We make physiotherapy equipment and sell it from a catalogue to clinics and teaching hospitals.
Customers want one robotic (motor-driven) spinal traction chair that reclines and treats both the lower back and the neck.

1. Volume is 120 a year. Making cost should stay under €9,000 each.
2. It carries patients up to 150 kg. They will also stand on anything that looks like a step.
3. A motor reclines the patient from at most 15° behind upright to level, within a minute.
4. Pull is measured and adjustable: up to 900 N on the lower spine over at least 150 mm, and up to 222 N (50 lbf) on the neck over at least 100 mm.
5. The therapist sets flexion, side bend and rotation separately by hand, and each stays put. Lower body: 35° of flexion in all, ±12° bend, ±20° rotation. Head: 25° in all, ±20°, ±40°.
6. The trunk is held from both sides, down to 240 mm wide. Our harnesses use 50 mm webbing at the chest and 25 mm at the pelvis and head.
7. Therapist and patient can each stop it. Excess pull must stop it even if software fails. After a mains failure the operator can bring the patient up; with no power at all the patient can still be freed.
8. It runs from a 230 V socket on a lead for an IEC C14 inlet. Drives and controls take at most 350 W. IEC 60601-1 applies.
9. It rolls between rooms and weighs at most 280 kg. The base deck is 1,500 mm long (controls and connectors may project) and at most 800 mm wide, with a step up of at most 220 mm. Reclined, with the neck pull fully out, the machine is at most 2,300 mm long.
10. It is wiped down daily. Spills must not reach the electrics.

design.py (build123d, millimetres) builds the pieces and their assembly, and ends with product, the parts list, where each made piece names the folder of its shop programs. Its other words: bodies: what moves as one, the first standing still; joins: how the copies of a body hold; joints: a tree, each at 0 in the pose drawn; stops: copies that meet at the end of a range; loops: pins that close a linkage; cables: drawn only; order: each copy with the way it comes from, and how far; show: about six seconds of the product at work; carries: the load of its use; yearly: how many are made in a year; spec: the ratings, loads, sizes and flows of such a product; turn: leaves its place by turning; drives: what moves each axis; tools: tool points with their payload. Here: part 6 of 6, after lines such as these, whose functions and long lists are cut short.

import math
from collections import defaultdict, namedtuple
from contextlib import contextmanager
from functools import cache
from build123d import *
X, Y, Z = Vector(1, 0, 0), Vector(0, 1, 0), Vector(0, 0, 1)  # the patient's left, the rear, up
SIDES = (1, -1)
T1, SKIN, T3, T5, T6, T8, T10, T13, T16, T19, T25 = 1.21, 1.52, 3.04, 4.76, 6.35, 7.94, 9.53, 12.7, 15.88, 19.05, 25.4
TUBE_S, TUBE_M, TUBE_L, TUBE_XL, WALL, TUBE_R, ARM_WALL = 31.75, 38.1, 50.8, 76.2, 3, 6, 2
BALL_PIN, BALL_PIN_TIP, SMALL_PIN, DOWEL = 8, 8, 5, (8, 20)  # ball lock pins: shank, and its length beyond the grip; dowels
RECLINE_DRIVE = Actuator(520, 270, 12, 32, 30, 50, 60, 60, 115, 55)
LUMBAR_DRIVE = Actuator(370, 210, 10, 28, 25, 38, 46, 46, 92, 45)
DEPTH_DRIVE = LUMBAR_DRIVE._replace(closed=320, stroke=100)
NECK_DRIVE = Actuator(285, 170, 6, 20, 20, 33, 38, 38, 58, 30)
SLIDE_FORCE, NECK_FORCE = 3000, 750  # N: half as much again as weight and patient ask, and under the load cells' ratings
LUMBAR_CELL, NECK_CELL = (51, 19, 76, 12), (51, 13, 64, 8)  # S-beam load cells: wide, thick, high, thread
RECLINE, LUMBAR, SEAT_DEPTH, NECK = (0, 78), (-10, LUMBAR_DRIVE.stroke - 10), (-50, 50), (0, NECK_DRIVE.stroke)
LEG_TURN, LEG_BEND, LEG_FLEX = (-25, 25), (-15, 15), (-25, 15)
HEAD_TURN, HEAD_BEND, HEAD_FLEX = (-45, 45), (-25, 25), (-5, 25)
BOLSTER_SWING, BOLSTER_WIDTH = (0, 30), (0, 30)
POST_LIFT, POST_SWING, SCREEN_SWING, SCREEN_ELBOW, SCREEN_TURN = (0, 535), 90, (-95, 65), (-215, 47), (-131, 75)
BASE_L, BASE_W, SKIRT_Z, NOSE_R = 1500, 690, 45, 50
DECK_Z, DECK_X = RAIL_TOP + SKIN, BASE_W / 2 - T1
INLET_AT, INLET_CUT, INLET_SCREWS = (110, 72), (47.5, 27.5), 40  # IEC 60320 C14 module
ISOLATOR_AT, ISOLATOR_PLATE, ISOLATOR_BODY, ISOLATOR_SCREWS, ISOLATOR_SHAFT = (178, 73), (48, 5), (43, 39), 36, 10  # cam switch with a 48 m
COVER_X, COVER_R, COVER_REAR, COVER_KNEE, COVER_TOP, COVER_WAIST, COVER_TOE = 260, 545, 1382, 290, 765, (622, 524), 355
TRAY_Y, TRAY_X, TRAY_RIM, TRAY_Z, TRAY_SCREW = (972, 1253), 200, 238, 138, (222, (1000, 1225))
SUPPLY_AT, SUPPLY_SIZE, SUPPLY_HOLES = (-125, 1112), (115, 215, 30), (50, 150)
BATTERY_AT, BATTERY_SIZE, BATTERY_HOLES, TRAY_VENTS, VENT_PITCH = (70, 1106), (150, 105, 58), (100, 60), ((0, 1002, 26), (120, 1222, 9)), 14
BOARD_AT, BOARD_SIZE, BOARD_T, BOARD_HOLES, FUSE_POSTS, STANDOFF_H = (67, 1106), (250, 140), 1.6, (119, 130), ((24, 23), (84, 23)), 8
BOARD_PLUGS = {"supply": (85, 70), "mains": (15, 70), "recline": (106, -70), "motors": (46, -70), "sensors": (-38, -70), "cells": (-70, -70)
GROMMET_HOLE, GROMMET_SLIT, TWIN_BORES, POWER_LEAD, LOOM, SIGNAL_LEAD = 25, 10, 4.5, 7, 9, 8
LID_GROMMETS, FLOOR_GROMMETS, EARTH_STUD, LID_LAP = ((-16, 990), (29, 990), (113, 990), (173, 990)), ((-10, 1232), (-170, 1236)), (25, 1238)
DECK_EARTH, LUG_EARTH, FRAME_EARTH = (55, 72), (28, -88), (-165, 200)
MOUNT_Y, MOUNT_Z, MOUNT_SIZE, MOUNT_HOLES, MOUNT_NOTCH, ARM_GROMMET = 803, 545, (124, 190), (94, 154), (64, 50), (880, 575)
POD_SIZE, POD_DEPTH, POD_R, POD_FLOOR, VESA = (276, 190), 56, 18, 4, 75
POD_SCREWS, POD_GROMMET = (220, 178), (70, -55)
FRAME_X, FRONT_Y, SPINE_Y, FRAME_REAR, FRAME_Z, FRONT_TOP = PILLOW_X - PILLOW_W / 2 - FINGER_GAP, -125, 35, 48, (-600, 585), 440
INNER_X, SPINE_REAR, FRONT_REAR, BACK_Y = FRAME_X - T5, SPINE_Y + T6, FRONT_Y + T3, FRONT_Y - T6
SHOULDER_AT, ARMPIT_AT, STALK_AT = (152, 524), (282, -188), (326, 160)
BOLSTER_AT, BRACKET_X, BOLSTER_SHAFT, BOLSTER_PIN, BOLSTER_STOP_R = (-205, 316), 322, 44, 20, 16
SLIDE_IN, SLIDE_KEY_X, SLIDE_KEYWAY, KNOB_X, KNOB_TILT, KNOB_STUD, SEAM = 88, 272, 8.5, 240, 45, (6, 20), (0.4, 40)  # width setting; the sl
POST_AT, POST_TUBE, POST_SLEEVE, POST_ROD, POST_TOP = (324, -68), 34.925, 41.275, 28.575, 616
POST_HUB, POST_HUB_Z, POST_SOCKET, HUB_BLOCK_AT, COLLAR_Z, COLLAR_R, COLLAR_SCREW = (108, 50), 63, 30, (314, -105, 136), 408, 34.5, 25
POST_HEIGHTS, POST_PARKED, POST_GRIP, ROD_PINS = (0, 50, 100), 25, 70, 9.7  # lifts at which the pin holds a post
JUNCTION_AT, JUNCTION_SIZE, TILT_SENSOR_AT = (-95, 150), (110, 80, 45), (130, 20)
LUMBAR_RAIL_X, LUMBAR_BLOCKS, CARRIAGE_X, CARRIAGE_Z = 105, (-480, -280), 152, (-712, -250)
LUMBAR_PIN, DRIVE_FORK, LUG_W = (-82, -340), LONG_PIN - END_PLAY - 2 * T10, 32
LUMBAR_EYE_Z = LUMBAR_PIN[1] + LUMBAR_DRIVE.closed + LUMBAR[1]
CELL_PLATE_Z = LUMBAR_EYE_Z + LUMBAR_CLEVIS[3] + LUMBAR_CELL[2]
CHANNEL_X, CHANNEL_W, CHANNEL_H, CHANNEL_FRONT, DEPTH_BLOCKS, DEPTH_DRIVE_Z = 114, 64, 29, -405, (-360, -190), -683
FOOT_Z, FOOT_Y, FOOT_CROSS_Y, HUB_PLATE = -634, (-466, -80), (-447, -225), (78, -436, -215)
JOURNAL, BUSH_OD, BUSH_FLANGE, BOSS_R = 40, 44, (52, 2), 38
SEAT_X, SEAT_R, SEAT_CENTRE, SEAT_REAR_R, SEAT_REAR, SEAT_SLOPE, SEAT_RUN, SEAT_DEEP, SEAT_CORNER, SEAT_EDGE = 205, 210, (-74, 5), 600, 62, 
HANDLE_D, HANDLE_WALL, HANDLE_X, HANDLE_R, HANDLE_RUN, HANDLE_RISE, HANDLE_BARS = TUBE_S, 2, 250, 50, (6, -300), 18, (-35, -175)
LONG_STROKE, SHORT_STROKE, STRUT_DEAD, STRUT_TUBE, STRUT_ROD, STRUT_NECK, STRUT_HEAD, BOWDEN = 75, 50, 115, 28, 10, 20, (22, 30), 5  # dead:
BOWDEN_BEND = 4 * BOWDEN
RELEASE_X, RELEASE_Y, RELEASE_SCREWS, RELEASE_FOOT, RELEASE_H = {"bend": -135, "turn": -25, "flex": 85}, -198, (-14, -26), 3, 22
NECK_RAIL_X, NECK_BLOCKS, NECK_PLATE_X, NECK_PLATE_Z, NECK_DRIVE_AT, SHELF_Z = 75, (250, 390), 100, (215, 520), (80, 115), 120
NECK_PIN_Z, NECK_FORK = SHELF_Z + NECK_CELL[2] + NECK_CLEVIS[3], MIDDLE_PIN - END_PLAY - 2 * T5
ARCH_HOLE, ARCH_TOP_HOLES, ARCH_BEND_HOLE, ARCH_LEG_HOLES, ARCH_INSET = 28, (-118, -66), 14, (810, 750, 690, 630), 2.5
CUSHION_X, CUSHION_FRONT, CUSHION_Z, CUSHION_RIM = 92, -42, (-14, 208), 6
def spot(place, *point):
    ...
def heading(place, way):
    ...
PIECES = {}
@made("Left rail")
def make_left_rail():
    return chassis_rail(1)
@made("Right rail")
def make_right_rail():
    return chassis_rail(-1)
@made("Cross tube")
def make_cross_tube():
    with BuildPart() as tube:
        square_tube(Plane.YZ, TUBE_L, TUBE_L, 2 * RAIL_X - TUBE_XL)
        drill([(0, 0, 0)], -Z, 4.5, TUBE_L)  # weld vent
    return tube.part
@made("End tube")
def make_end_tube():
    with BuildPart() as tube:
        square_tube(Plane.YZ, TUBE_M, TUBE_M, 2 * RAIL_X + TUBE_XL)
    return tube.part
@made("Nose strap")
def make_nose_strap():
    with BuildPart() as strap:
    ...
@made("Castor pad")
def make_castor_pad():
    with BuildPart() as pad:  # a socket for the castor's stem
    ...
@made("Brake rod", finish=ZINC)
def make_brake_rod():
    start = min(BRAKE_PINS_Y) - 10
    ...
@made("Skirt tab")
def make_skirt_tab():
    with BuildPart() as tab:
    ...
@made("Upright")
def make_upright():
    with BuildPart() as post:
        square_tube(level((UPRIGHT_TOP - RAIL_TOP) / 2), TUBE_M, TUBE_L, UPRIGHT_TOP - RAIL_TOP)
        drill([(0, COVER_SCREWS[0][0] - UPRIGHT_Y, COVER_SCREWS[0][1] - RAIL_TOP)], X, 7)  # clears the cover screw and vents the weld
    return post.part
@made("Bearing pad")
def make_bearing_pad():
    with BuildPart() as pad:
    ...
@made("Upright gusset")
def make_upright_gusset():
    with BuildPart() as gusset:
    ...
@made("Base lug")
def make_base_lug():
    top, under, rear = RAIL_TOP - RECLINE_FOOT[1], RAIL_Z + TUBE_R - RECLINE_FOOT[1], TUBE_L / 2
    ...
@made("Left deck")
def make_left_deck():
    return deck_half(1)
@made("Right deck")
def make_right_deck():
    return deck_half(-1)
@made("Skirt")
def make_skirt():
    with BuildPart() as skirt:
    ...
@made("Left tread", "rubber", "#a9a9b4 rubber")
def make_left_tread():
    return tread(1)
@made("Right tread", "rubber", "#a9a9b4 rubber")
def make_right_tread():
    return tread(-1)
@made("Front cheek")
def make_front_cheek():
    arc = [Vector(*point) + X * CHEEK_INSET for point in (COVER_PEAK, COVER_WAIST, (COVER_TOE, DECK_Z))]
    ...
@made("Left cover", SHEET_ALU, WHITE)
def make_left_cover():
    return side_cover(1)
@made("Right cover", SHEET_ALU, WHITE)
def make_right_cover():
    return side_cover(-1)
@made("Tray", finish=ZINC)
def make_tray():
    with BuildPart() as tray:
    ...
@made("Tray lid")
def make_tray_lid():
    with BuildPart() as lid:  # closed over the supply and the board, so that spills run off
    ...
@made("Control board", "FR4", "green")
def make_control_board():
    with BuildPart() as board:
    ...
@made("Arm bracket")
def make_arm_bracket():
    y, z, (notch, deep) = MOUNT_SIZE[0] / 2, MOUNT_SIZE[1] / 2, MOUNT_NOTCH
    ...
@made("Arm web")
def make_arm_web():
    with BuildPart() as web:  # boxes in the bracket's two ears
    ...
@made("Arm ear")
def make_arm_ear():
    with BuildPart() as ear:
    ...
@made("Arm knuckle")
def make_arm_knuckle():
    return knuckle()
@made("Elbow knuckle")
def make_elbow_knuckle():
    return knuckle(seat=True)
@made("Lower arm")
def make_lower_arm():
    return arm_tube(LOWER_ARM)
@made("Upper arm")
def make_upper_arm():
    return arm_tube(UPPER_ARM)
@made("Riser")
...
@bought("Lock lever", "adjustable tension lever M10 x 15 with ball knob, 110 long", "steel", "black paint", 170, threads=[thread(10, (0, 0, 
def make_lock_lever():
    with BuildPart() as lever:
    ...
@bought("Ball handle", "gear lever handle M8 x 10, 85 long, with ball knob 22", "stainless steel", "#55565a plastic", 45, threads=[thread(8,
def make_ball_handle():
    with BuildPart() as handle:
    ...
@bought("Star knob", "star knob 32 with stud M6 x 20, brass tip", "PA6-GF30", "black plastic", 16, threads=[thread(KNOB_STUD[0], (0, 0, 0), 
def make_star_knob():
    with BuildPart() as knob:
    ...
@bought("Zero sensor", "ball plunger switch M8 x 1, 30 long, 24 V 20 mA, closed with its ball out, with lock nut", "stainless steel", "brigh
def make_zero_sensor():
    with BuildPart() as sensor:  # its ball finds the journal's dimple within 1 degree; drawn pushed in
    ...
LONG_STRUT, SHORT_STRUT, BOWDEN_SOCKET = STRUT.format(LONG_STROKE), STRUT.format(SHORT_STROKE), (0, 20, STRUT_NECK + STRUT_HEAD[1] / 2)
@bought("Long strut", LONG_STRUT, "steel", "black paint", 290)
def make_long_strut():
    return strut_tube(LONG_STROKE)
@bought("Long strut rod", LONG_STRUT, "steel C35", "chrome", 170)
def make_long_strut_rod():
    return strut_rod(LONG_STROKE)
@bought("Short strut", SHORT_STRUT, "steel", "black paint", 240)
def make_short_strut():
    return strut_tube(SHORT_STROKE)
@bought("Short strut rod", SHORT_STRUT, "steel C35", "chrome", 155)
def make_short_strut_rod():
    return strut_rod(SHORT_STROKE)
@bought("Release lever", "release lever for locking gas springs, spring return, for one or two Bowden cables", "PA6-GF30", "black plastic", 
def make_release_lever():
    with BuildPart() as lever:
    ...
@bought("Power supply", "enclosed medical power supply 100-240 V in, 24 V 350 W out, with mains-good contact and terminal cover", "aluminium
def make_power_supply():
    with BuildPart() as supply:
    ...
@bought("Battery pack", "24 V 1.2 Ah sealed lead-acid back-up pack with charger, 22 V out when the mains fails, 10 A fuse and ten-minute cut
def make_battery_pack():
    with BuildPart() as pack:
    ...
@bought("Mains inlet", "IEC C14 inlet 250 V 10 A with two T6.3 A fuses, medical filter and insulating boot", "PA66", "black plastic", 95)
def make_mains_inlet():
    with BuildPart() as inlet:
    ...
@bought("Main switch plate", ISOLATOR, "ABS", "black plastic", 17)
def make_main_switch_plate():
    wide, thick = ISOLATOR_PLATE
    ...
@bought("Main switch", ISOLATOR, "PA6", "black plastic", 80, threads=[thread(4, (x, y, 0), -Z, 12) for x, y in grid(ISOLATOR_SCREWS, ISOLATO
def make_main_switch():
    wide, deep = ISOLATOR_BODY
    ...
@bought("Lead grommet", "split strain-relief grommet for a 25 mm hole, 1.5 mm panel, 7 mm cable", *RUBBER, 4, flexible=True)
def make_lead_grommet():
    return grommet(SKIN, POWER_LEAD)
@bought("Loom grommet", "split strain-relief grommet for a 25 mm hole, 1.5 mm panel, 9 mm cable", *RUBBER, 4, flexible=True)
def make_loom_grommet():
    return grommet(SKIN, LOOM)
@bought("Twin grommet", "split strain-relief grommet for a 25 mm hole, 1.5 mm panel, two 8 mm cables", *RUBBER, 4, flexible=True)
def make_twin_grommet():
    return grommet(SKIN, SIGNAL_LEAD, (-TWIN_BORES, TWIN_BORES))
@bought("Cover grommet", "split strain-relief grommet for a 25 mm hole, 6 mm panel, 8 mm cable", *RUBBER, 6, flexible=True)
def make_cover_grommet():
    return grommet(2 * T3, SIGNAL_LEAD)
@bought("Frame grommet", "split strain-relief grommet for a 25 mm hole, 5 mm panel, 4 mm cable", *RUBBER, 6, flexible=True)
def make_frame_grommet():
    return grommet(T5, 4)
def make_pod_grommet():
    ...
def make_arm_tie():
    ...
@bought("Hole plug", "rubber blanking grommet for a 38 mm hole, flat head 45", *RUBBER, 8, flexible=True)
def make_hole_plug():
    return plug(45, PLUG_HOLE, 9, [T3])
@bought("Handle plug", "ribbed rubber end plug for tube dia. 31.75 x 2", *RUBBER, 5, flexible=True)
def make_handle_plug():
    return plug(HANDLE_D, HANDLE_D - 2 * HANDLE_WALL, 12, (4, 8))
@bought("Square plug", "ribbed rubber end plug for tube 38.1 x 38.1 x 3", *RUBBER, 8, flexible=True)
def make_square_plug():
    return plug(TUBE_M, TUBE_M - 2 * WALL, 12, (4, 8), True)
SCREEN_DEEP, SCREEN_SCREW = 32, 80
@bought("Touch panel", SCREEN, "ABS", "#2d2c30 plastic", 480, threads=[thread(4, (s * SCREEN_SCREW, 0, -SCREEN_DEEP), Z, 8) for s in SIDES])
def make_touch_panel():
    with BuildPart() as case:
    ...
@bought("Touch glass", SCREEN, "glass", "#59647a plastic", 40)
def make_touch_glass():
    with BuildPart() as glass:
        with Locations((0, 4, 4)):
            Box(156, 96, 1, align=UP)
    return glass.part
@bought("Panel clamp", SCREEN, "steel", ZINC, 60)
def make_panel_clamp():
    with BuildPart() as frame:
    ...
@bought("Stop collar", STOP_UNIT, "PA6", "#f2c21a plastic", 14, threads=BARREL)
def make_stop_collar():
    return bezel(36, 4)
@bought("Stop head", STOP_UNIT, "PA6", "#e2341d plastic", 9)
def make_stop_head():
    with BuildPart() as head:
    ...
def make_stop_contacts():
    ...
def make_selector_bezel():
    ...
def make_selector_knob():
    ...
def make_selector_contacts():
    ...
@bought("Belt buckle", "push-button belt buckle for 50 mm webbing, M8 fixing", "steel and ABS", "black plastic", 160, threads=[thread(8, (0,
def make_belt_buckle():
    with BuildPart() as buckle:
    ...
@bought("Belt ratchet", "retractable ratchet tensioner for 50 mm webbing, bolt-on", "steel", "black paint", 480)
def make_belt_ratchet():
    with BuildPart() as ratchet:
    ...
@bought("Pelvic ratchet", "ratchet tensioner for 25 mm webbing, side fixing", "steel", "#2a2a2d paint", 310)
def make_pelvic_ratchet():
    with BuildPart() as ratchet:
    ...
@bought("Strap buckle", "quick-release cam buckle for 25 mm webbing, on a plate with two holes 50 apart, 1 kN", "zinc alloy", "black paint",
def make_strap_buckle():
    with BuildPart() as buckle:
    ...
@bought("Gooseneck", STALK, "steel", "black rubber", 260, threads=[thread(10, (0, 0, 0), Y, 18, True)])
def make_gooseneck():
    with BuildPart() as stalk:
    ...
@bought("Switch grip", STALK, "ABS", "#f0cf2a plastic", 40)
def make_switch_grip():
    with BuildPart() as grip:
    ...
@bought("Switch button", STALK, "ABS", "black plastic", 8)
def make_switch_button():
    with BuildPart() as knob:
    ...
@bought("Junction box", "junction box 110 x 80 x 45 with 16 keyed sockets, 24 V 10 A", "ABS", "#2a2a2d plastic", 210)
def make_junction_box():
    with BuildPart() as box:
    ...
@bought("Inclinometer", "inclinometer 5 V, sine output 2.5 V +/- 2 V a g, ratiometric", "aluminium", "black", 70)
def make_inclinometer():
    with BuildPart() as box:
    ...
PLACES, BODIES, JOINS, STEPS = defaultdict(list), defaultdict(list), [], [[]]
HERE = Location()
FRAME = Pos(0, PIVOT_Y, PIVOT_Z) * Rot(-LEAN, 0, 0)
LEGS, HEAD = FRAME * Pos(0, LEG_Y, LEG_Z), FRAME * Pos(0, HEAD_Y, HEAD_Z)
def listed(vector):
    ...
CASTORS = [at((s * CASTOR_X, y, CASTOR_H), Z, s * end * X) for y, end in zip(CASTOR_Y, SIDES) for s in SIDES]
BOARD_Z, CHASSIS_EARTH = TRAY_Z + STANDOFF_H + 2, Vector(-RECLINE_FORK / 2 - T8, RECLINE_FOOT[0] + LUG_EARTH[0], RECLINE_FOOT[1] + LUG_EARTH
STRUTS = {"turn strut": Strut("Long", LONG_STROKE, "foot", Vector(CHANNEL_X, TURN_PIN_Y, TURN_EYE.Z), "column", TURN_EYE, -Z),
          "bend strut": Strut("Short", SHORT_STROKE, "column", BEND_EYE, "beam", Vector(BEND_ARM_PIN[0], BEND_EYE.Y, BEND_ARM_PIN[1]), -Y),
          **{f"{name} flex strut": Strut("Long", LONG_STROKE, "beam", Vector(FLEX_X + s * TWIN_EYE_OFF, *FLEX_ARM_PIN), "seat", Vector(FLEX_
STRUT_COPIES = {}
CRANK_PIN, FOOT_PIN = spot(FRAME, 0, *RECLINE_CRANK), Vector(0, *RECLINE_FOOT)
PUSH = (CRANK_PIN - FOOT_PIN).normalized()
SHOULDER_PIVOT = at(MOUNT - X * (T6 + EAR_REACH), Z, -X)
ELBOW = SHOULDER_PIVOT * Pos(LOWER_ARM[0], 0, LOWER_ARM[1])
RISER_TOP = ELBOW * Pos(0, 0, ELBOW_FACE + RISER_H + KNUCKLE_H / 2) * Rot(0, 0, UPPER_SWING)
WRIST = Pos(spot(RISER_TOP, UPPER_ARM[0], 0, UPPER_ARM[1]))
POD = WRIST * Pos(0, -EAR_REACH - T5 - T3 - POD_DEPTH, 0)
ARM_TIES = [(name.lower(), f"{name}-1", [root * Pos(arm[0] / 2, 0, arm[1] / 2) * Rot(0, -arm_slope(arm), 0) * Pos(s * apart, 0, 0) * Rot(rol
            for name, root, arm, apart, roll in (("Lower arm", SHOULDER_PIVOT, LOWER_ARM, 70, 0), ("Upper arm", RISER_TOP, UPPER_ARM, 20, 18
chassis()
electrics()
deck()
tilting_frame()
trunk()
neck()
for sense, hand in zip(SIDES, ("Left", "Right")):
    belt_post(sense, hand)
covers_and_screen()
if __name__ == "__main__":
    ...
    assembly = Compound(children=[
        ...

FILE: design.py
        *[place * make_stop_contacts() for place in PLACES["Stop contacts"]],  # Stop contacts
        *[place * make_selector_bezel() for place in PLACES["Selector bezel"]],  # Selector bezel
        *[place * make_selector_knob() for place in PLACES["Selector knob"]],  # Selector knob
        *[place * make_selector_contacts() for place in PLACES["Selector contacts"]],  # Selector contacts
        *[place * make_pod_plate() for place in PLACES["Pod plate"]],  # Pod plate
        *[place * make_pod_lid() for place in PLACES["Pod lid"]],  # Pod lid
        *[place * make_button_screw(4, 14) for place in PLACES["Button screw M4x14"]],  # Button screw M4x14
        *[place * make_pod_grommet() for place in PLACES["Pod grommet"]],  # Pod grommet
        *[place * make_button_screw(4, 12) for place in PLACES["Button screw M4x12"]],  # Button screw M4x12
        *[place * make_arm_tie() for place in PLACES["Arm tie"]],  # Arm tie
    ])


def joint(name, kind, on, moves, frame, point, axis, swing=None, **more):
    return {"name": name, "type": kind, "on": on, "moves": moves, "at": listed(spot(frame, *point)), "axis": listed(heading(frame, axis)), **({"range": swing} if swing else {}), **more}


ORIGIN = (0, 0, 0)
NECK_FREE, DEPTH_FREE, ROLLER_FREE = 70, 10, 24
LEGS_FREE_DEPTH, LEGS_FREE_LIFT = -40, 140  # forward of this and below it, the seat clears frame, back pad and rollers at any leg angles
POSTS_OUT = {f"{hand} post.{move}": value for s, hand in zip(SIDES, ("left", "right")) for move, value in (("slide", POST_PARKED), ("turn", s * POST_SWING))}
RECLINE_OUT = (CRANK_PIN - FOOT_PIN).length - RECLINE_DRIVE.closed
# joint: its range, the two copies that hold it, the stop pin and the slotted piece
LOCKED = {"leg turn": (LEG_TURN, *STRUT_COPIES["turn strut"], "Stop pin 6x20-1", "Output drum-1"),
          "leg bend": (LEG_BEND, *STRUT_COPIES["bend strut"], "Stop pin 6x20-2", "Leg column-1"),
          "leg flex": (LEG_FLEX, *STRUT_COPIES["outer flex strut"], "Stop pin 6x20-4", "Left seat side-1"),
          "head turn": (HEAD_TURN, "Lock ring-4", "Hub shaft-2", "Stop pin 6x20-8", "Output drum-2"),
          "head flex": (HEAD_FLEX, "Lock ring-5", "Lock stub-2", "Stop pin 6x20-9", "Yoke arm-1"),
          "head bend": (HEAD_BEND, "Lock ring-6", "Bend stub-1", "Stop pin 6x20-11", "Hanger-1")}
# ball lock pin: its copy, its grip, the link that it goes into and the piece that its shoulder meets
PINS = {"left pin": ("Ball lock pin 8x70-1", POST_GRIP, "back", "Collar arm-1"), "right pin": ("Ball lock pin 8x70-2", POST_GRIP, "back", "Collar arm-2")}


def place_of(copy):
    name, number = copy.rsplit("-", 1)
    return PLACES[name][int(number) - 1]


def locked(name, on, moves, frame, axis, **more):
    return joint(name, "hinge", on, moves, frame, ORIGIN, axis, LOCKED[name][0], holds_by=list(LOCKED[name][1:3]), **more)


def strut_joints(name):
    s = STRUTS[name]
    spare = s.stroke + STRUT_DEAD - (s.head - s.foot).length  # negative: how far the rod can go in
    return [joint(f"{name} swing", "hinge", s.on, name, LEGS, s.foot, s.out, (-20, 20)),
            joint(f"{name} stroke", "slide", name, f"{name} rod", LEGS, s.foot, (s.head - s.foot).normalized(), (spare, spare + s.stroke), holds_by=STRUT_COPIES[name])]


def cable(d, *runs, finish="black rubber"):
    """Runs as (body, frame, points...); each point heads between its neighbours, or along its own direction (point, direction)."""
    marks = [(body, spot(frame, *p[0]), heading(frame, p[1])) if len(p) == 2 else (body, spot(frame, *p), None) for body, frame, *points in runs for p in points]
    toward = lambda a, b: (marks[min(b, len(marks) - 1)][1] - marks[max(a, 0)][1]).normalized()
    return {"d": d, "finish": finish, "through": [[body, listed(point), listed((way or toward(k - 1, k) + toward(k, k + 1)).normalized())] for k, (body, point, way) in enumerate(marks)]}


def gland(name, drive, body):
    return body, PLACES[f"{name} actuator"][0], ((-0.9 * drive.offset, 0, drive.lug / 2 - 6), Z)


def sensor_tail(k, body):
    return body, PLACES["Zero sensor"][k], ((0, 0, 13), -Z)


def straight(point, way, before=2, after=4):
    """Two points that take a cable squarely through a grommet."""
    return [(tuple(Vector(point) + way * reach), way) for reach in (-before, after)]


def from_board(plug, grommet, beside=0):
    """From a plug on the board's edge up through a grommet of the lid."""
    x, y = BOARD_AT[0] + BOARD_PLUGS[plug][0], BOARD_AT[1] + BOARD_PLUGS[plug][1]
    u, v, out = LID_GROMMETS[grommet][0] + beside, LID_GROMMETS[grommet][1], math.copysign(1, BOARD_PLUGS[plug][1])
    return "base", HERE, ((x, y, BOARD_Z + 6), out * Y), ((u + (x - u) / 5, v - 10 * out, BOARD_Z + 16.5), Vector((u - x) / 40, out, 1)), *straight((u, v, DECK_Z), Z)


def socket_under(k):
    return (JUNCTION_AT[0] - 48 + 12 * k, SPINE_REAR + 14, JUNCTION_AT[1] - JUNCTION_SIZE[1] / 2)


def down_the_frame(k):
    """From the junction box through the spine's window, and in a hanging loop to the lumbar carriage."""
    x = -128 + 9 * k
    return ("back", FRAME, (socket_under(k), -Z), (x, 30, 55), ((x, -92, -45), -Z)), ("carriage", FRAME, ((x, -22, -235), -Z), ((x + 15, -60, -345), -Z))


def to_leg_unit(k):
    x = -70 + 4 * k
    return *down_the_frame(k), ("carriage", FRAME, (x, -45, -480), ((x, -95, -575), -Y)), ("foot", FRAME, ((x - 8, -160, -525), -Y), ((x - 15, -230, -570), -Y))


def up_the_arch(k):
    """From the junction box in a hanging loop to the foot of the arch, and up inside it."""
    x, top = -12 + 6 * k, JUNCTION_AT[1] + JUNCTION_SIZE[1] / 2
    return (("back", FRAME, ((JUNCTION_AT[0] + 10 * k, SPINE_REAR + 14, top), Z), ((JUNCTION_AT[0] + 10 * k - 14, 80, 212), Y), ((x - 80, 125, 170), -Z)),
            ("arch", FRAME, ((x - 30, 124, 70), X), ((x, 118, 140), Z), ((x, 118, 820), Z), ((x, 68, 941), Z - Y), ((x, -20, 991), -Y)))


def loom(k, x):
    """In a loop past the recline axis to the back of the junction box."""
    return ("base", HERE, (x, 985, 340)), ("back", FRAME, (x, 160, -40), (x, 155, 90), ((x, SPINE_REAR + JUNCTION_SIZE[2], JUNCTION_AT[1] - 18 * k), -Y))


def through_ties(k):
    body, _, places = ARM_TIES[k]
    return [(body, place, ((0, -(TUBE_S + SIGNAL_LEAD) / 2 - 0.1, 0), X)) for place in places]


def switch_pole(x, z, way):
    return (ISOLATOR_AT[0] + x, BASE_L - SKIN - ISOLATOR_BODY[1], ISOLATOR_AT[1] + z), way


def bowden(name, axis, beside, x, *runs):
    """From a strut's release head, and down under the seat's pan and its two bars, to that axis's lever."""
    lever_x = RELEASE_X[axis] + beside
    return cable(BOWDEN, (f"{name} rod", place_of(STRUT_COPIES[name][1]), (BOWDEN_SOCKET, Y)), *runs,
                 ("seat", LEGS * SLOPE, ((x, HANDLE_BARS[1] + 60, -46), -Y), ((lever_x, HANDLE_BARS[1], -44), -Y), ((lever_x, RELEASE_Y, -RELEASE_H), Z)))


def round_the_drum():
    """From the turn strut's socket, which points down, outboard and then forward."""
    _, mouth, along = BOWDEN_SOCKET
    return "turn strut rod", place_of(STRUT_COPIES["turn strut"][1]), ((BOWDEN_BEND, mouth + BOWDEN_BEND, along), X), ((2 * BOWDEN_BEND, mouth + BOWDEN_BEND, along - BOWDEN_BEND), -Z)


def earth(d, *runs):
    return cable(d, *runs, finish="#9ab520 rubber")


RED, HEAD_SPLIT, TRAY_STUD = "#c0281e rubber", ((BOSS_R + 2.5, 160, 55), -Z), Vector(*EARTH_STUD, TRAY_Z - 2)
# Rails and leads
# 230 V 2 A: mains inlet with fuses > two poles of the main switch > power supply. Protective earth > the tray's stud > the studs of the deck, the chassis and the tilting frame.
# 24 V 14.6 A: power supply > board J1, fused at 15 A. The battery pack stands by across it, through the main switch's third pole: switched off, nothing is live.
#   The supply's mains-good contact > J7. If the mains fails, the controller only lets off the pull; the selectors still move the chair, on the battery.
#   Behind the two stop relays K1 and K2, in series, the rail feeds the motors; a 5 V 1 A converter feeds the logic.
# Motors: each has its own fuse, reversing relay pair, MOSFET and shunt; all four together take 13.5 A. The worms hold them, so there are no brake coils.
#   Recline 7.5 A > J2 > its own cable. Lumbar 2.5 A, seat depth 2.5 A, neck 1 A > J3 > motor loom > junction box > each actuator.
# Inputs on J4, by the signal loom and the junction box: three stroke potentiometers (in the actuators' cables), the measuring bridge of each load cell, the inclinometer,
#   six zero sensors and the patient's switch. On J6, by a cable of their own to the junction box: each cell's second bridge, with its own excitation, for the force trips.
# J5 > pod cable: 24 V 0.3 A and RS-485 for the touch panel, four selectors, and the stop button's two contacts, one for each stop relay.
# Without the controller:
#   The stop button, the patient's switch, the watchdog, a force trip or a broken wire to a trip's bridge or the inclinometer drops K1 and K2, and so all four motors, until reset.
#   The trips: 260 N of pull or 90 N of push at the neck, 1050 N of pull at the seat, or 410 N of push beyond the heaviest patient's weight. After a trip only the way that eases the force will run.
#   Recline and seat depth run only while their selector is held. Under 30 degrees of lean, the recline can't come up nor the seat go down unless the leg's three zero sensors are made.
# The controller stops a motor whose current or force rises unasked, keeps the neck over NECK_FREE only while the head is bent sideways,
#   and keeps the seat forward of DEPTH_FREE, which is behind the place drawn, while the seat is within 30 of its top.
#   While a leg axis is off zero it keeps the seat forward of LEGS_FREE_DEPTH and below LEGS_FREE_LIFT; from outside these the slides run only forward and down.
# With no power at all, the buckles free the patient and a key winds each actuator.
CABLES = [
    cable(POWER_LEAD, ("base", HERE, ((INLET_AT[0], BASE_L - 60, INLET_AT[1]), -Y), ((138, 1412, 66), X), switch_pole(-10, -10, Y))),
    cable(POWER_LEAD, ("base", HERE, switch_pole(-10, 10, -Y), (125, 1385, 84), (25, 1320, 76), *straight((*FLOOR_GROMMETS[0], TRAY_Z), Z, 2, 3), ((FLOOR_GROMMETS[0][0] - 32, FLOOR_GROMMETS[0][1], 172), -X), ((SUPPLY_AT[0] + 20, 1210, 162), -X - Y))),
    earth(3, ("base", HERE, ((INLET_AT[0] + 12, BASE_L - 60, INLET_AT[1]), -Y), (60, 1300, 90), (tuple(TRAY_STUD + X * 4), -X))),
    earth(3, ("base", HERE, (tuple(TRAY_STUD + Y * 4), Y - Z), (30, 1300, 112), (40, 1420, 100), ((DECK_EARTH[0], BASE_L - SKIN - 3, DECK_EARTH[1] + 4), Y - Z))),
    earth(3, ("base", HERE, (tuple(TRAY_STUD - X * 4), -X - Z), (-20, 1275, 120), (-42, 1325, 150), (tuple(CHASSIS_EARTH + Vector(-2, 0, -5)), Z))),
    earth(3, ("base", HERE, (tuple(CHASSIS_EARTH + Vector(-2, 0, 5)), Z - X), (-70, 1240, 225), (-125, 1040, 245), (-125, 985, 340)),
          ("back", FRAME, (-125, 160, -40), (-160, 130, 130), ((FRAME_EARTH[0], SPINE_REAR + 2, FRAME_EARTH[1] - 5), Z - Y))),
    cable(6, ("base", HERE, ((SUPPLY_AT[0] - 20, 1208, 162), Y), ((-112, 1240, 174), X), (-55, 1246, 180), (40, 1247, 168), (118, 1244, 152), (150, 1216, 154), ((BOARD_AT[0] + BOARD_PLUGS["supply"][0], BOARD_AT[1] + BOARD_PLUGS["supply"][1], BOARD_Z + 8), -Y))),
    cable(POWER_LEAD, ("base", HERE, ((SUPPLY_AT[0] - 40, 1208, 164), Y + Z / 2), *straight((*FLOOR_GROMMETS[1], TRAY_Z), -Z, 4, 3), (-130, 1290, 100), (20, 1350, 104), (145, 1392, 98), switch_pole(10, 10, Y))),
    cable(POWER_LEAD, ("base", HERE, switch_pole(10, -10, -Y), (160, 1395, 64), (110, 1300, 84), ((BATTERY_AT[0] + 30, BATTERY_AT[1] + BATTERY_SIZE[1] / 2, 110), -Y))),
    cable(3, ("base", HERE, ((SUPPLY_AT[0] + 42, 1208, 162), Y + Z), ((-66, 1216, 177), X), (-30, 1208, 174), (50, 1204, 162), ((BOARD_AT[0] + BOARD_PLUGS["mains"][0], BOARD_AT[1] + BOARD_PLUGS["mains"][1], BOARD_Z + 6), -Y))),
    cable(POWER_LEAD, from_board("recline", 3), ("base", HERE, (170, 1035, 232), (150, 1150, 235), (100, 1285, 265), (50, 1375, 300)), gland("Recline", RECLINE_DRIVE, "recline actuator")),
    cable(LOOM, from_board("motors", 2), ("base", HERE, (70, 970, 260), (-20, 975, 280)), *loom(0, -75)),
    cable(LOOM, from_board("sensors", 1), ("base", HERE, (5, 1003, 245), (-55, 1003, 285)), *loom(1, -100)),
    cable(SIGNAL_LEAD, from_board("cells", 0, TWIN_BORES), ("base", HERE, (-45, 1012, 245)), *loom(-1, -112)),
    cable(SIGNAL_LEAD, from_board("pod", 0, -TWIN_BORES), ("base", HERE, (-60, 960, 255), (-170, 900, 500), *straight((-COVER_X, *ARM_GROMMET), -X, 30, 10), (-320, 884, 555)), ("lower arm", SHOULDER_PIVOT, (32, -58, -14)), *through_ties(0),
          ("upper arm", ELBOW, (-16, -45, 22), (-24, -56, 95), (-36, -28, 150)), ("upper arm", RISER_TOP, (15, 38, -6)), *through_ties(1), ("upper arm", RISER_TOP, (142, 58, 57)),
          ("pod", POD, (144, 131, -11), (130, 134, -70), (84, 112, -78), *straight((POD_GROMMET[0], POD_DEPTH, POD_GROMMET[1]), -Y, 8, POD_DEPTH - SCREEN_DEEP))),
    *[cable(3, ("pod", POD, ((POD_GROMMET[0], POD_DEPTH - 12, POD_GROMMET[1]), X + Z * (z > POD_GROMMET[1] + 20)), ((x - 14.5, POD_FLOOR + 33, z), X))) for x, z in SWITCHES],
    cable(POWER_LEAD, *down_the_frame(0), ("carriage", FRAME, (-80, -45, -400), ((-40, -41, -438), X), (0, -41, -390)), gland("Lumbar", LUMBAR_DRIVE, "lumbar actuator")),
    cable(POWER_LEAD, *down_the_frame(1), ("carriage", FRAME, (-76, -28, -470), (-50, -25, -630), (-41, -50, -680)), gland("Depth", DEPTH_DRIVE, "carriage")),
    cable(2.5, *to_leg_unit(2), ("foot", FRAME, (-95, -330, -575), (-50, -412, -588), (25, -418, -572), (58, -388, -550)), sensor_tail(0, "foot")),
    cable(2.5, *to_leg_unit(3), ("foot", FRAME, (-110, -320, -520)), ("column", FRAME, (-104, -408, -445), (-76, -425, -335), (-56, -444, -311)), sensor_tail(1, "column")),
    cable(2.5, *to_leg_unit(4), ("foot", FRAME, (-45, -245, -535), (-10, -205, -510)), ("column", FRAME, (25, -245, -495)), ("seat", FRAME, (120, -275, -540), (196, -372, -462), (196, -380, -421)), sensor_tail(2, "seat")),
    cable(4, ("back", FRAME, (socket_under(5), -Z), (-70, 30, 70), (-68, -50, 120), (-62, -80, 262), ((-LUMBAR_CELL[0] / 2, LUMBAR_PIN[0], CELL_PLATE_Z - LUMBAR_CELL[2] / 2), X))),
    cable(4, ("back", FRAME, (socket_under(6), -Z), (-40, 58, 60), (60, 54, 22), ((TILT_SENSOR_AT[0] - 18, SPINE_REAR + 9, TILT_SENSOR_AT[1]), X))),
    cable(4, ("back", FRAME, (socket_under(7), -Z), (-35, 38, 62), (60, 0, 60), (115, -66, 190), *straight((INNER_X, LUMBAR_PIN[0], LUMBAR_EYE_Z), X, 4, 9), (222, -88, 218), (262, -94, 188), (305, -92, 178), ((STALK_AT[0], BACK_Y + 18, STALK_AT[1]), -Y))),
    cable(4, ("back", FRAME, ((JUNCTION_AT[0] + JUNCTION_SIZE[0] / 2, 70, 130), X), ((NECK_DRIVE_AT[0] - NECK_CELL[0] / 2, NECK_DRIVE_AT[1], SHELF_Z + NECK_CELL[2] / 2), X))),
    cable(6, ("back", FRAME, ((JUNCTION_AT[0] + JUNCTION_SIZE[0] / 2, 70, 165), X), (20, 90, 160), (45, 145, 160), (70, 155, 176)), gland("Neck", NECK_DRIVE, "neck actuator")),
    cable(2.5, *up_the_arch(0), ("arch", FRAME, (-8, -85, 991), ((ARCH_INSIDE, ARCH_TOP_HOLES[0], 991), X), (78, -140, 1025), (84, -215, 1030), (78, -255, 1012), (58, -266, 1004)), sensor_tail(3, "arch"), finish=RED),
    # One lead follows the hanger down, and splits for the two sensors of the head gimbal
    cable(4, *up_the_arch(1), ("arch", FRAME, ((ARCH_INSIDE, ARCH_TOP_HOLES[1], 991), X), (85, -110, 965)),
          ("hanger", HEAD, (78, 50, 285), ((BOSS_R + 2.5, 110, 281), Y), ((BOSS_R + 2.5, 160, 281), Y), ((BOSS_R + 2.5, 254, 187), -Z), ((BOSS_R + 2.5, 190, 97), -2 * Y - Z), HEAD_SPLIT)),
    cable(2.5, ("hanger", HEAD, HEAD_SPLIT, (62, 150, 38)), ("yoke", HEAD, (100, 142, 78), (146, 85, 46), (150, 10, 46), (162, -38, 68), (179, -53, 53)), sensor_tail(4, "yoke"), finish=RED),
    cable(2.5, ("hanger", HEAD, HEAD_SPLIT, (48, 162, -10), (60, 178, -45), (50, 192, -50)), sensor_tail(5, "hanger"), finish=RED),
    # Bowden cables, from the struts to the release levers; those of turn and bend lie in a loop under the seat's nose, which follows its swing
    bowden("turn strut", "turn", 0, -20, round_the_drum(), ("column", LEGS, (125, -125, -130), (55, -150, -70)), ("seat", LEGS, (20, -195, -10))),
    bowden("bend strut", "bend", 0, -110, ("beam", LEGS, (-80, -100, 65)), ("seat", LEGS, (-35, -180, 10))),
    bowden("outer flex strut", "flex", 3, 120, ("seat", LEGS, ((136, -20, 92), -Y), (134, -140, 66))),
    bowden("inner flex strut", "flex", -3, 45, ("seat", LEGS, ((24, -20, 92), -Y), (26, -140, 70))),
]


product = {
    "name": "Robotic spinal traction chair",
    "yearly": 120,

    "pieces": PIECES,
    "bodies": dict(BODIES),
    "joins": JOINS,
    "joints": [
        joint("recline", "hinge", "base", "back", FRAME, ORIGIN, -X, RECLINE),
        joint("recline swing", "hinge", "base", "recline actuator", HERE, FOOT_PIN, X, (-10, 10)),
        joint("recline stroke", "slide", "recline actuator", "recline rod", HERE, FOOT_PIN, PUSH, (-RECLINE_OUT, RECLINE_DRIVE.stroke - RECLINE_OUT)),
        joint("lumbar pull", "slide", "back", "carriage", FRAME, (0, SPINE_Y, sum(LUMBAR_BLOCKS) / 2), Z, LUMBAR),
        joint("lumbar swing", "hinge", "carriage", "lumbar actuator", FRAME, (0, *LUMBAR_PIN), X, (-2, 2)),
        joint("lumbar stroke", "slide", "lumbar actuator", "lumbar rod", FRAME, (0, *LUMBAR_PIN), Z, (-LUMBAR[1], -LUMBAR[0])),
        joint("seat depth", "slide", "carriage", "foot", FRAME, (0, sum(DEPTH_BLOCKS) / 2, FOOT_Z), Y, SEAT_DEPTH),
        locked("leg turn", "foot", "column", LEGS, Z),
        locked("leg bend", "column", "beam", LEGS, Y),
        locked("leg flex", "beam", "seat", LEGS, X),
        *[each for name in STRUTS for each in strut_joints(name)],
        *[joint(name, "slide", on, name, place_of(copy), ORIGIN, Z, (0, grip + BALL_PIN_TIP), comes_out=True, holds_by=[copy, host]) for name, (copy, grip, on, host) in PINS.items()],
        joint("neck pull", "slide", "back", "arch", FRAME, (0, SPINE_REAR, sum(NECK_BLOCKS) / 2), Z, NECK),
        joint("neck swing", "hinge", "back", "neck actuator", FRAME, (*NECK_DRIVE_AT, NECK_PIN_Z), X, (-2, 2)),
        joint("neck stroke", "slide", "neck actuator", "neck rod", FRAME, (*NECK_DRIVE_AT, NECK_PIN_Z), Z, NECK),
        locked("head turn", "arch", "hanger", HEAD, Z, after=POSTS_OUT),
        locked("head bend", "hanger", "yoke", HEAD, Y, after={"neck pull": NECK_FREE, **POSTS_OUT}),
        locked("head flex", "yoke", "cradle", HEAD, X),
        *[joint(f"{hand} bolster", "hinge", "back", f"{hand} bolster", FRAME, (s * BRACKET_X, *BOLSTER_AT), -X, BOLSTER_SWING, holds_by=[f"Keyed rosette-{k}", f"Fixed rosette-{k}"]) for k, s, hand in ((1, 1, "left"), (2, -1, "right"))],
        # Swung forward of the back pad, a roller slides in toward a slim trunk
        *[joint(f"{hand} roller", "slide", f"{hand} bolster", f"{hand} roller", FRAME, (s * KNOB_X, *BOLSTER_AT), -s * X, BOLSTER_WIDTH, after={f"{hand} bolster": ROLLER_FREE}, holds_by=[f"Star knob-{k}", f"Bolster slide-{k}"])
          for k, s, hand in ((1, 1, "left"), (2, -1, "right"))],
        # A belt post is pinned at one of three heights, or swung out of the head unit's way; with its pin drawn it stands in its socket, or lifts out
        *[joint(f"{hand} post", "turn-slide", "back", f"{hand} post", FRAME, (s * POST_AT[0], POST_AT[1], COLLAR_Z), Z, {"slide": POST_LIFT, "turn": sorted((0, s * POST_SWING))},
                comes_out=True, after={f"{hand} pin": POST_GRIP}, holds_by=[PINS[f"{hand} pin"][0], f"Post rod-{k}"]) for k, s, hand in ((1, 1, "left"), (2, -1, "right"))],
        joint("screen swing", "hinge", "base", "lower arm", SHOULDER_PIVOT, ORIGIN, Z, SCREEN_SWING, holds_by=["Friction washer-1", "Arm knuckle-1"]),
        joint("screen elbow", "hinge", "lower arm", "upper arm", ELBOW, ORIGIN, Z, SCREEN_ELBOW, holds_by=["Elbow bush-1", "Riser-1"]),
        joint("screen turn", "hinge", "upper arm", "pod", WRIST, ORIGIN, Z, SCREEN_TURN, holds_by=["Friction washer-3", "Arm knuckle-3"]),
        *[joint(f"castor {k}", "hinge", "base", f"fork {k}", place, ORIGIN, Z, holds_by=[f"Castor stem-{k}", f"Castor fork-{k}"]) for k, place in enumerate(CASTORS, 1)],
        *[joint(f"wheel {k}", "hinge", f"fork {k}", f"wheel {k}", place, CASTOR_AXLE, Y, holds_by=[f"Castor fork-{k}", f"Castor wheel-{k}"]) for k, place in enumerate(CASTORS, 1)],
    ],
    "stops": [*[{"joint": name, "at": end, "between": list(row[3:])} for name, row in LOCKED.items() for end in row[0]],
              *[{"joint": name, "at": end, "between": [f"{unit} rod-1", f"{unit} actuator-1"]} for name, unit, ends in (("lumbar pull", "Lumbar", LUMBAR), ("seat depth", "Depth", SEAT_DEPTH), ("neck pull", "Neck", NECK)) for end in ends],
              *[{"joint": f"{hand} bolster", "at": end, "between": [f"Stop pin 6x20-{k + 5}", f"Bolster bracket-{k}"]} for k, hand in ((1, "left"), (2, "right")) for end in BOLSTER_SWING],
              *[{"joint": f"{hand} roller", "at": end, "between": [f"Dowel 8x20-{k + 3}", f"Bolster slide-{k}"]} for k, hand in ((1, "left"), (2, "right")) for end in BOLSTER_WIDTH],
              *[{"joint": f"{hand} post.slide", "at": 0, "between": [f"Post rod-{k}", f"Post hub-{k}"]} for k, hand in ((1, "left"), (2, "right"))],
              *[{"joint": name, "at": 0, "between": [copy, host]} for name, (copy, _, _, host) in PINS.items()]],
    "loops": [{"between": ["recline rod", "back"], "at": listed(CRANK_PIN), "axis": listed(X)},
              {"between": ["lumbar rod", "back"], "at": listed(spot(FRAME, 0, LUMBAR_PIN[0], LUMBAR_EYE_Z)), "axis": listed(X)},
              {"between": ["neck rod", "arch"], "at": listed(spot(FRAME, *NECK_DRIVE_AT, NECK_PIN_Z + NECK_DRIVE.closed)), "axis": listed(X)},
              *[{"between": [f"{name} rod", s.to], "at": listed(spot(LEGS, s.head)), "axis": listed(heading(LEGS, s.out))} for name, s in STRUTS.items()]],
    "drives": [{"joint": "recline", "by": ["Recline actuator-1", "Recline rod-1"], "rated": 1600, "peak": 1600, "speed": 1.4, "brake": True},
               {"joint": "lumbar pull", "by": ["Lumbar actuator-1", "Lumbar rod-1"], "rated": SLIDE_FORCE, "peak": SLIDE_FORCE, "speed": 5, "brake": True},
               {"joint": "seat depth", "by": ["Depth actuator-1", "Depth rod-1"], "rated": SLIDE_FORCE, "peak": SLIDE_FORCE, "speed": 5, "brake": True},
               {"joint": "neck pull", "by": ["Neck actuator-1", "Neck rod-1"], "rated": NECK_FORCE, "peak": NECK_FORCE, "speed": 6, "brake": True}],
    # The cloth chest harness hooks into the posts' buckles and ratchets, the pelvic belt into the seat's, and the head strap into the two on the cushion's carrier
    "tools": [{"on": "Seat pan-1", "at": listed(spot(LEGS, 0, SEAT_CENTRE[0], SEAT_CENTRE[1] + SEAT_R)), "payload_kg": 150},
              {"on": "Cushion carrier-1", "at": listed(spot(HEAD, 0, 0, sum(CUSHION_Z) / 2)), "payload_kg": 22.6}],
    "cables": CABLES,
    "order": STEPS[0],
    "show": [{"move": {"seat depth": LEGS_FREE_DEPTH, "lumbar pull": LEGS_FREE_LIFT, "screen swing": -25}, "seconds": 1.1},
             {"move": {"recline": 70, "neck pull": 95}, "seconds": 1.8},
             {"move": {"leg flex": -20, "leg bend": 10, "leg turn": 15, "head flex": 20, "head bend": -15, "head turn": 25}, "seconds": 1.2},
             {"move": {"lumbar pull": 40, "neck pull": 130}, "seconds": 1.1},  # the belt posts stand in place here, and the head's lever passes under their ratchets' handles
             {"move": {"lumbar pull": 120, "leg turn": -15, "head flex": 0, "head bend": 15, "head turn": -25}, "seconds": 1.2}],
    "carries": [{"on": ["Seat pan-1"], "newtons": 1500}],
    "spec": {"grams": 250000, "volts": 230, "watts": 350, "size": [BASE_L, None, None]},
}
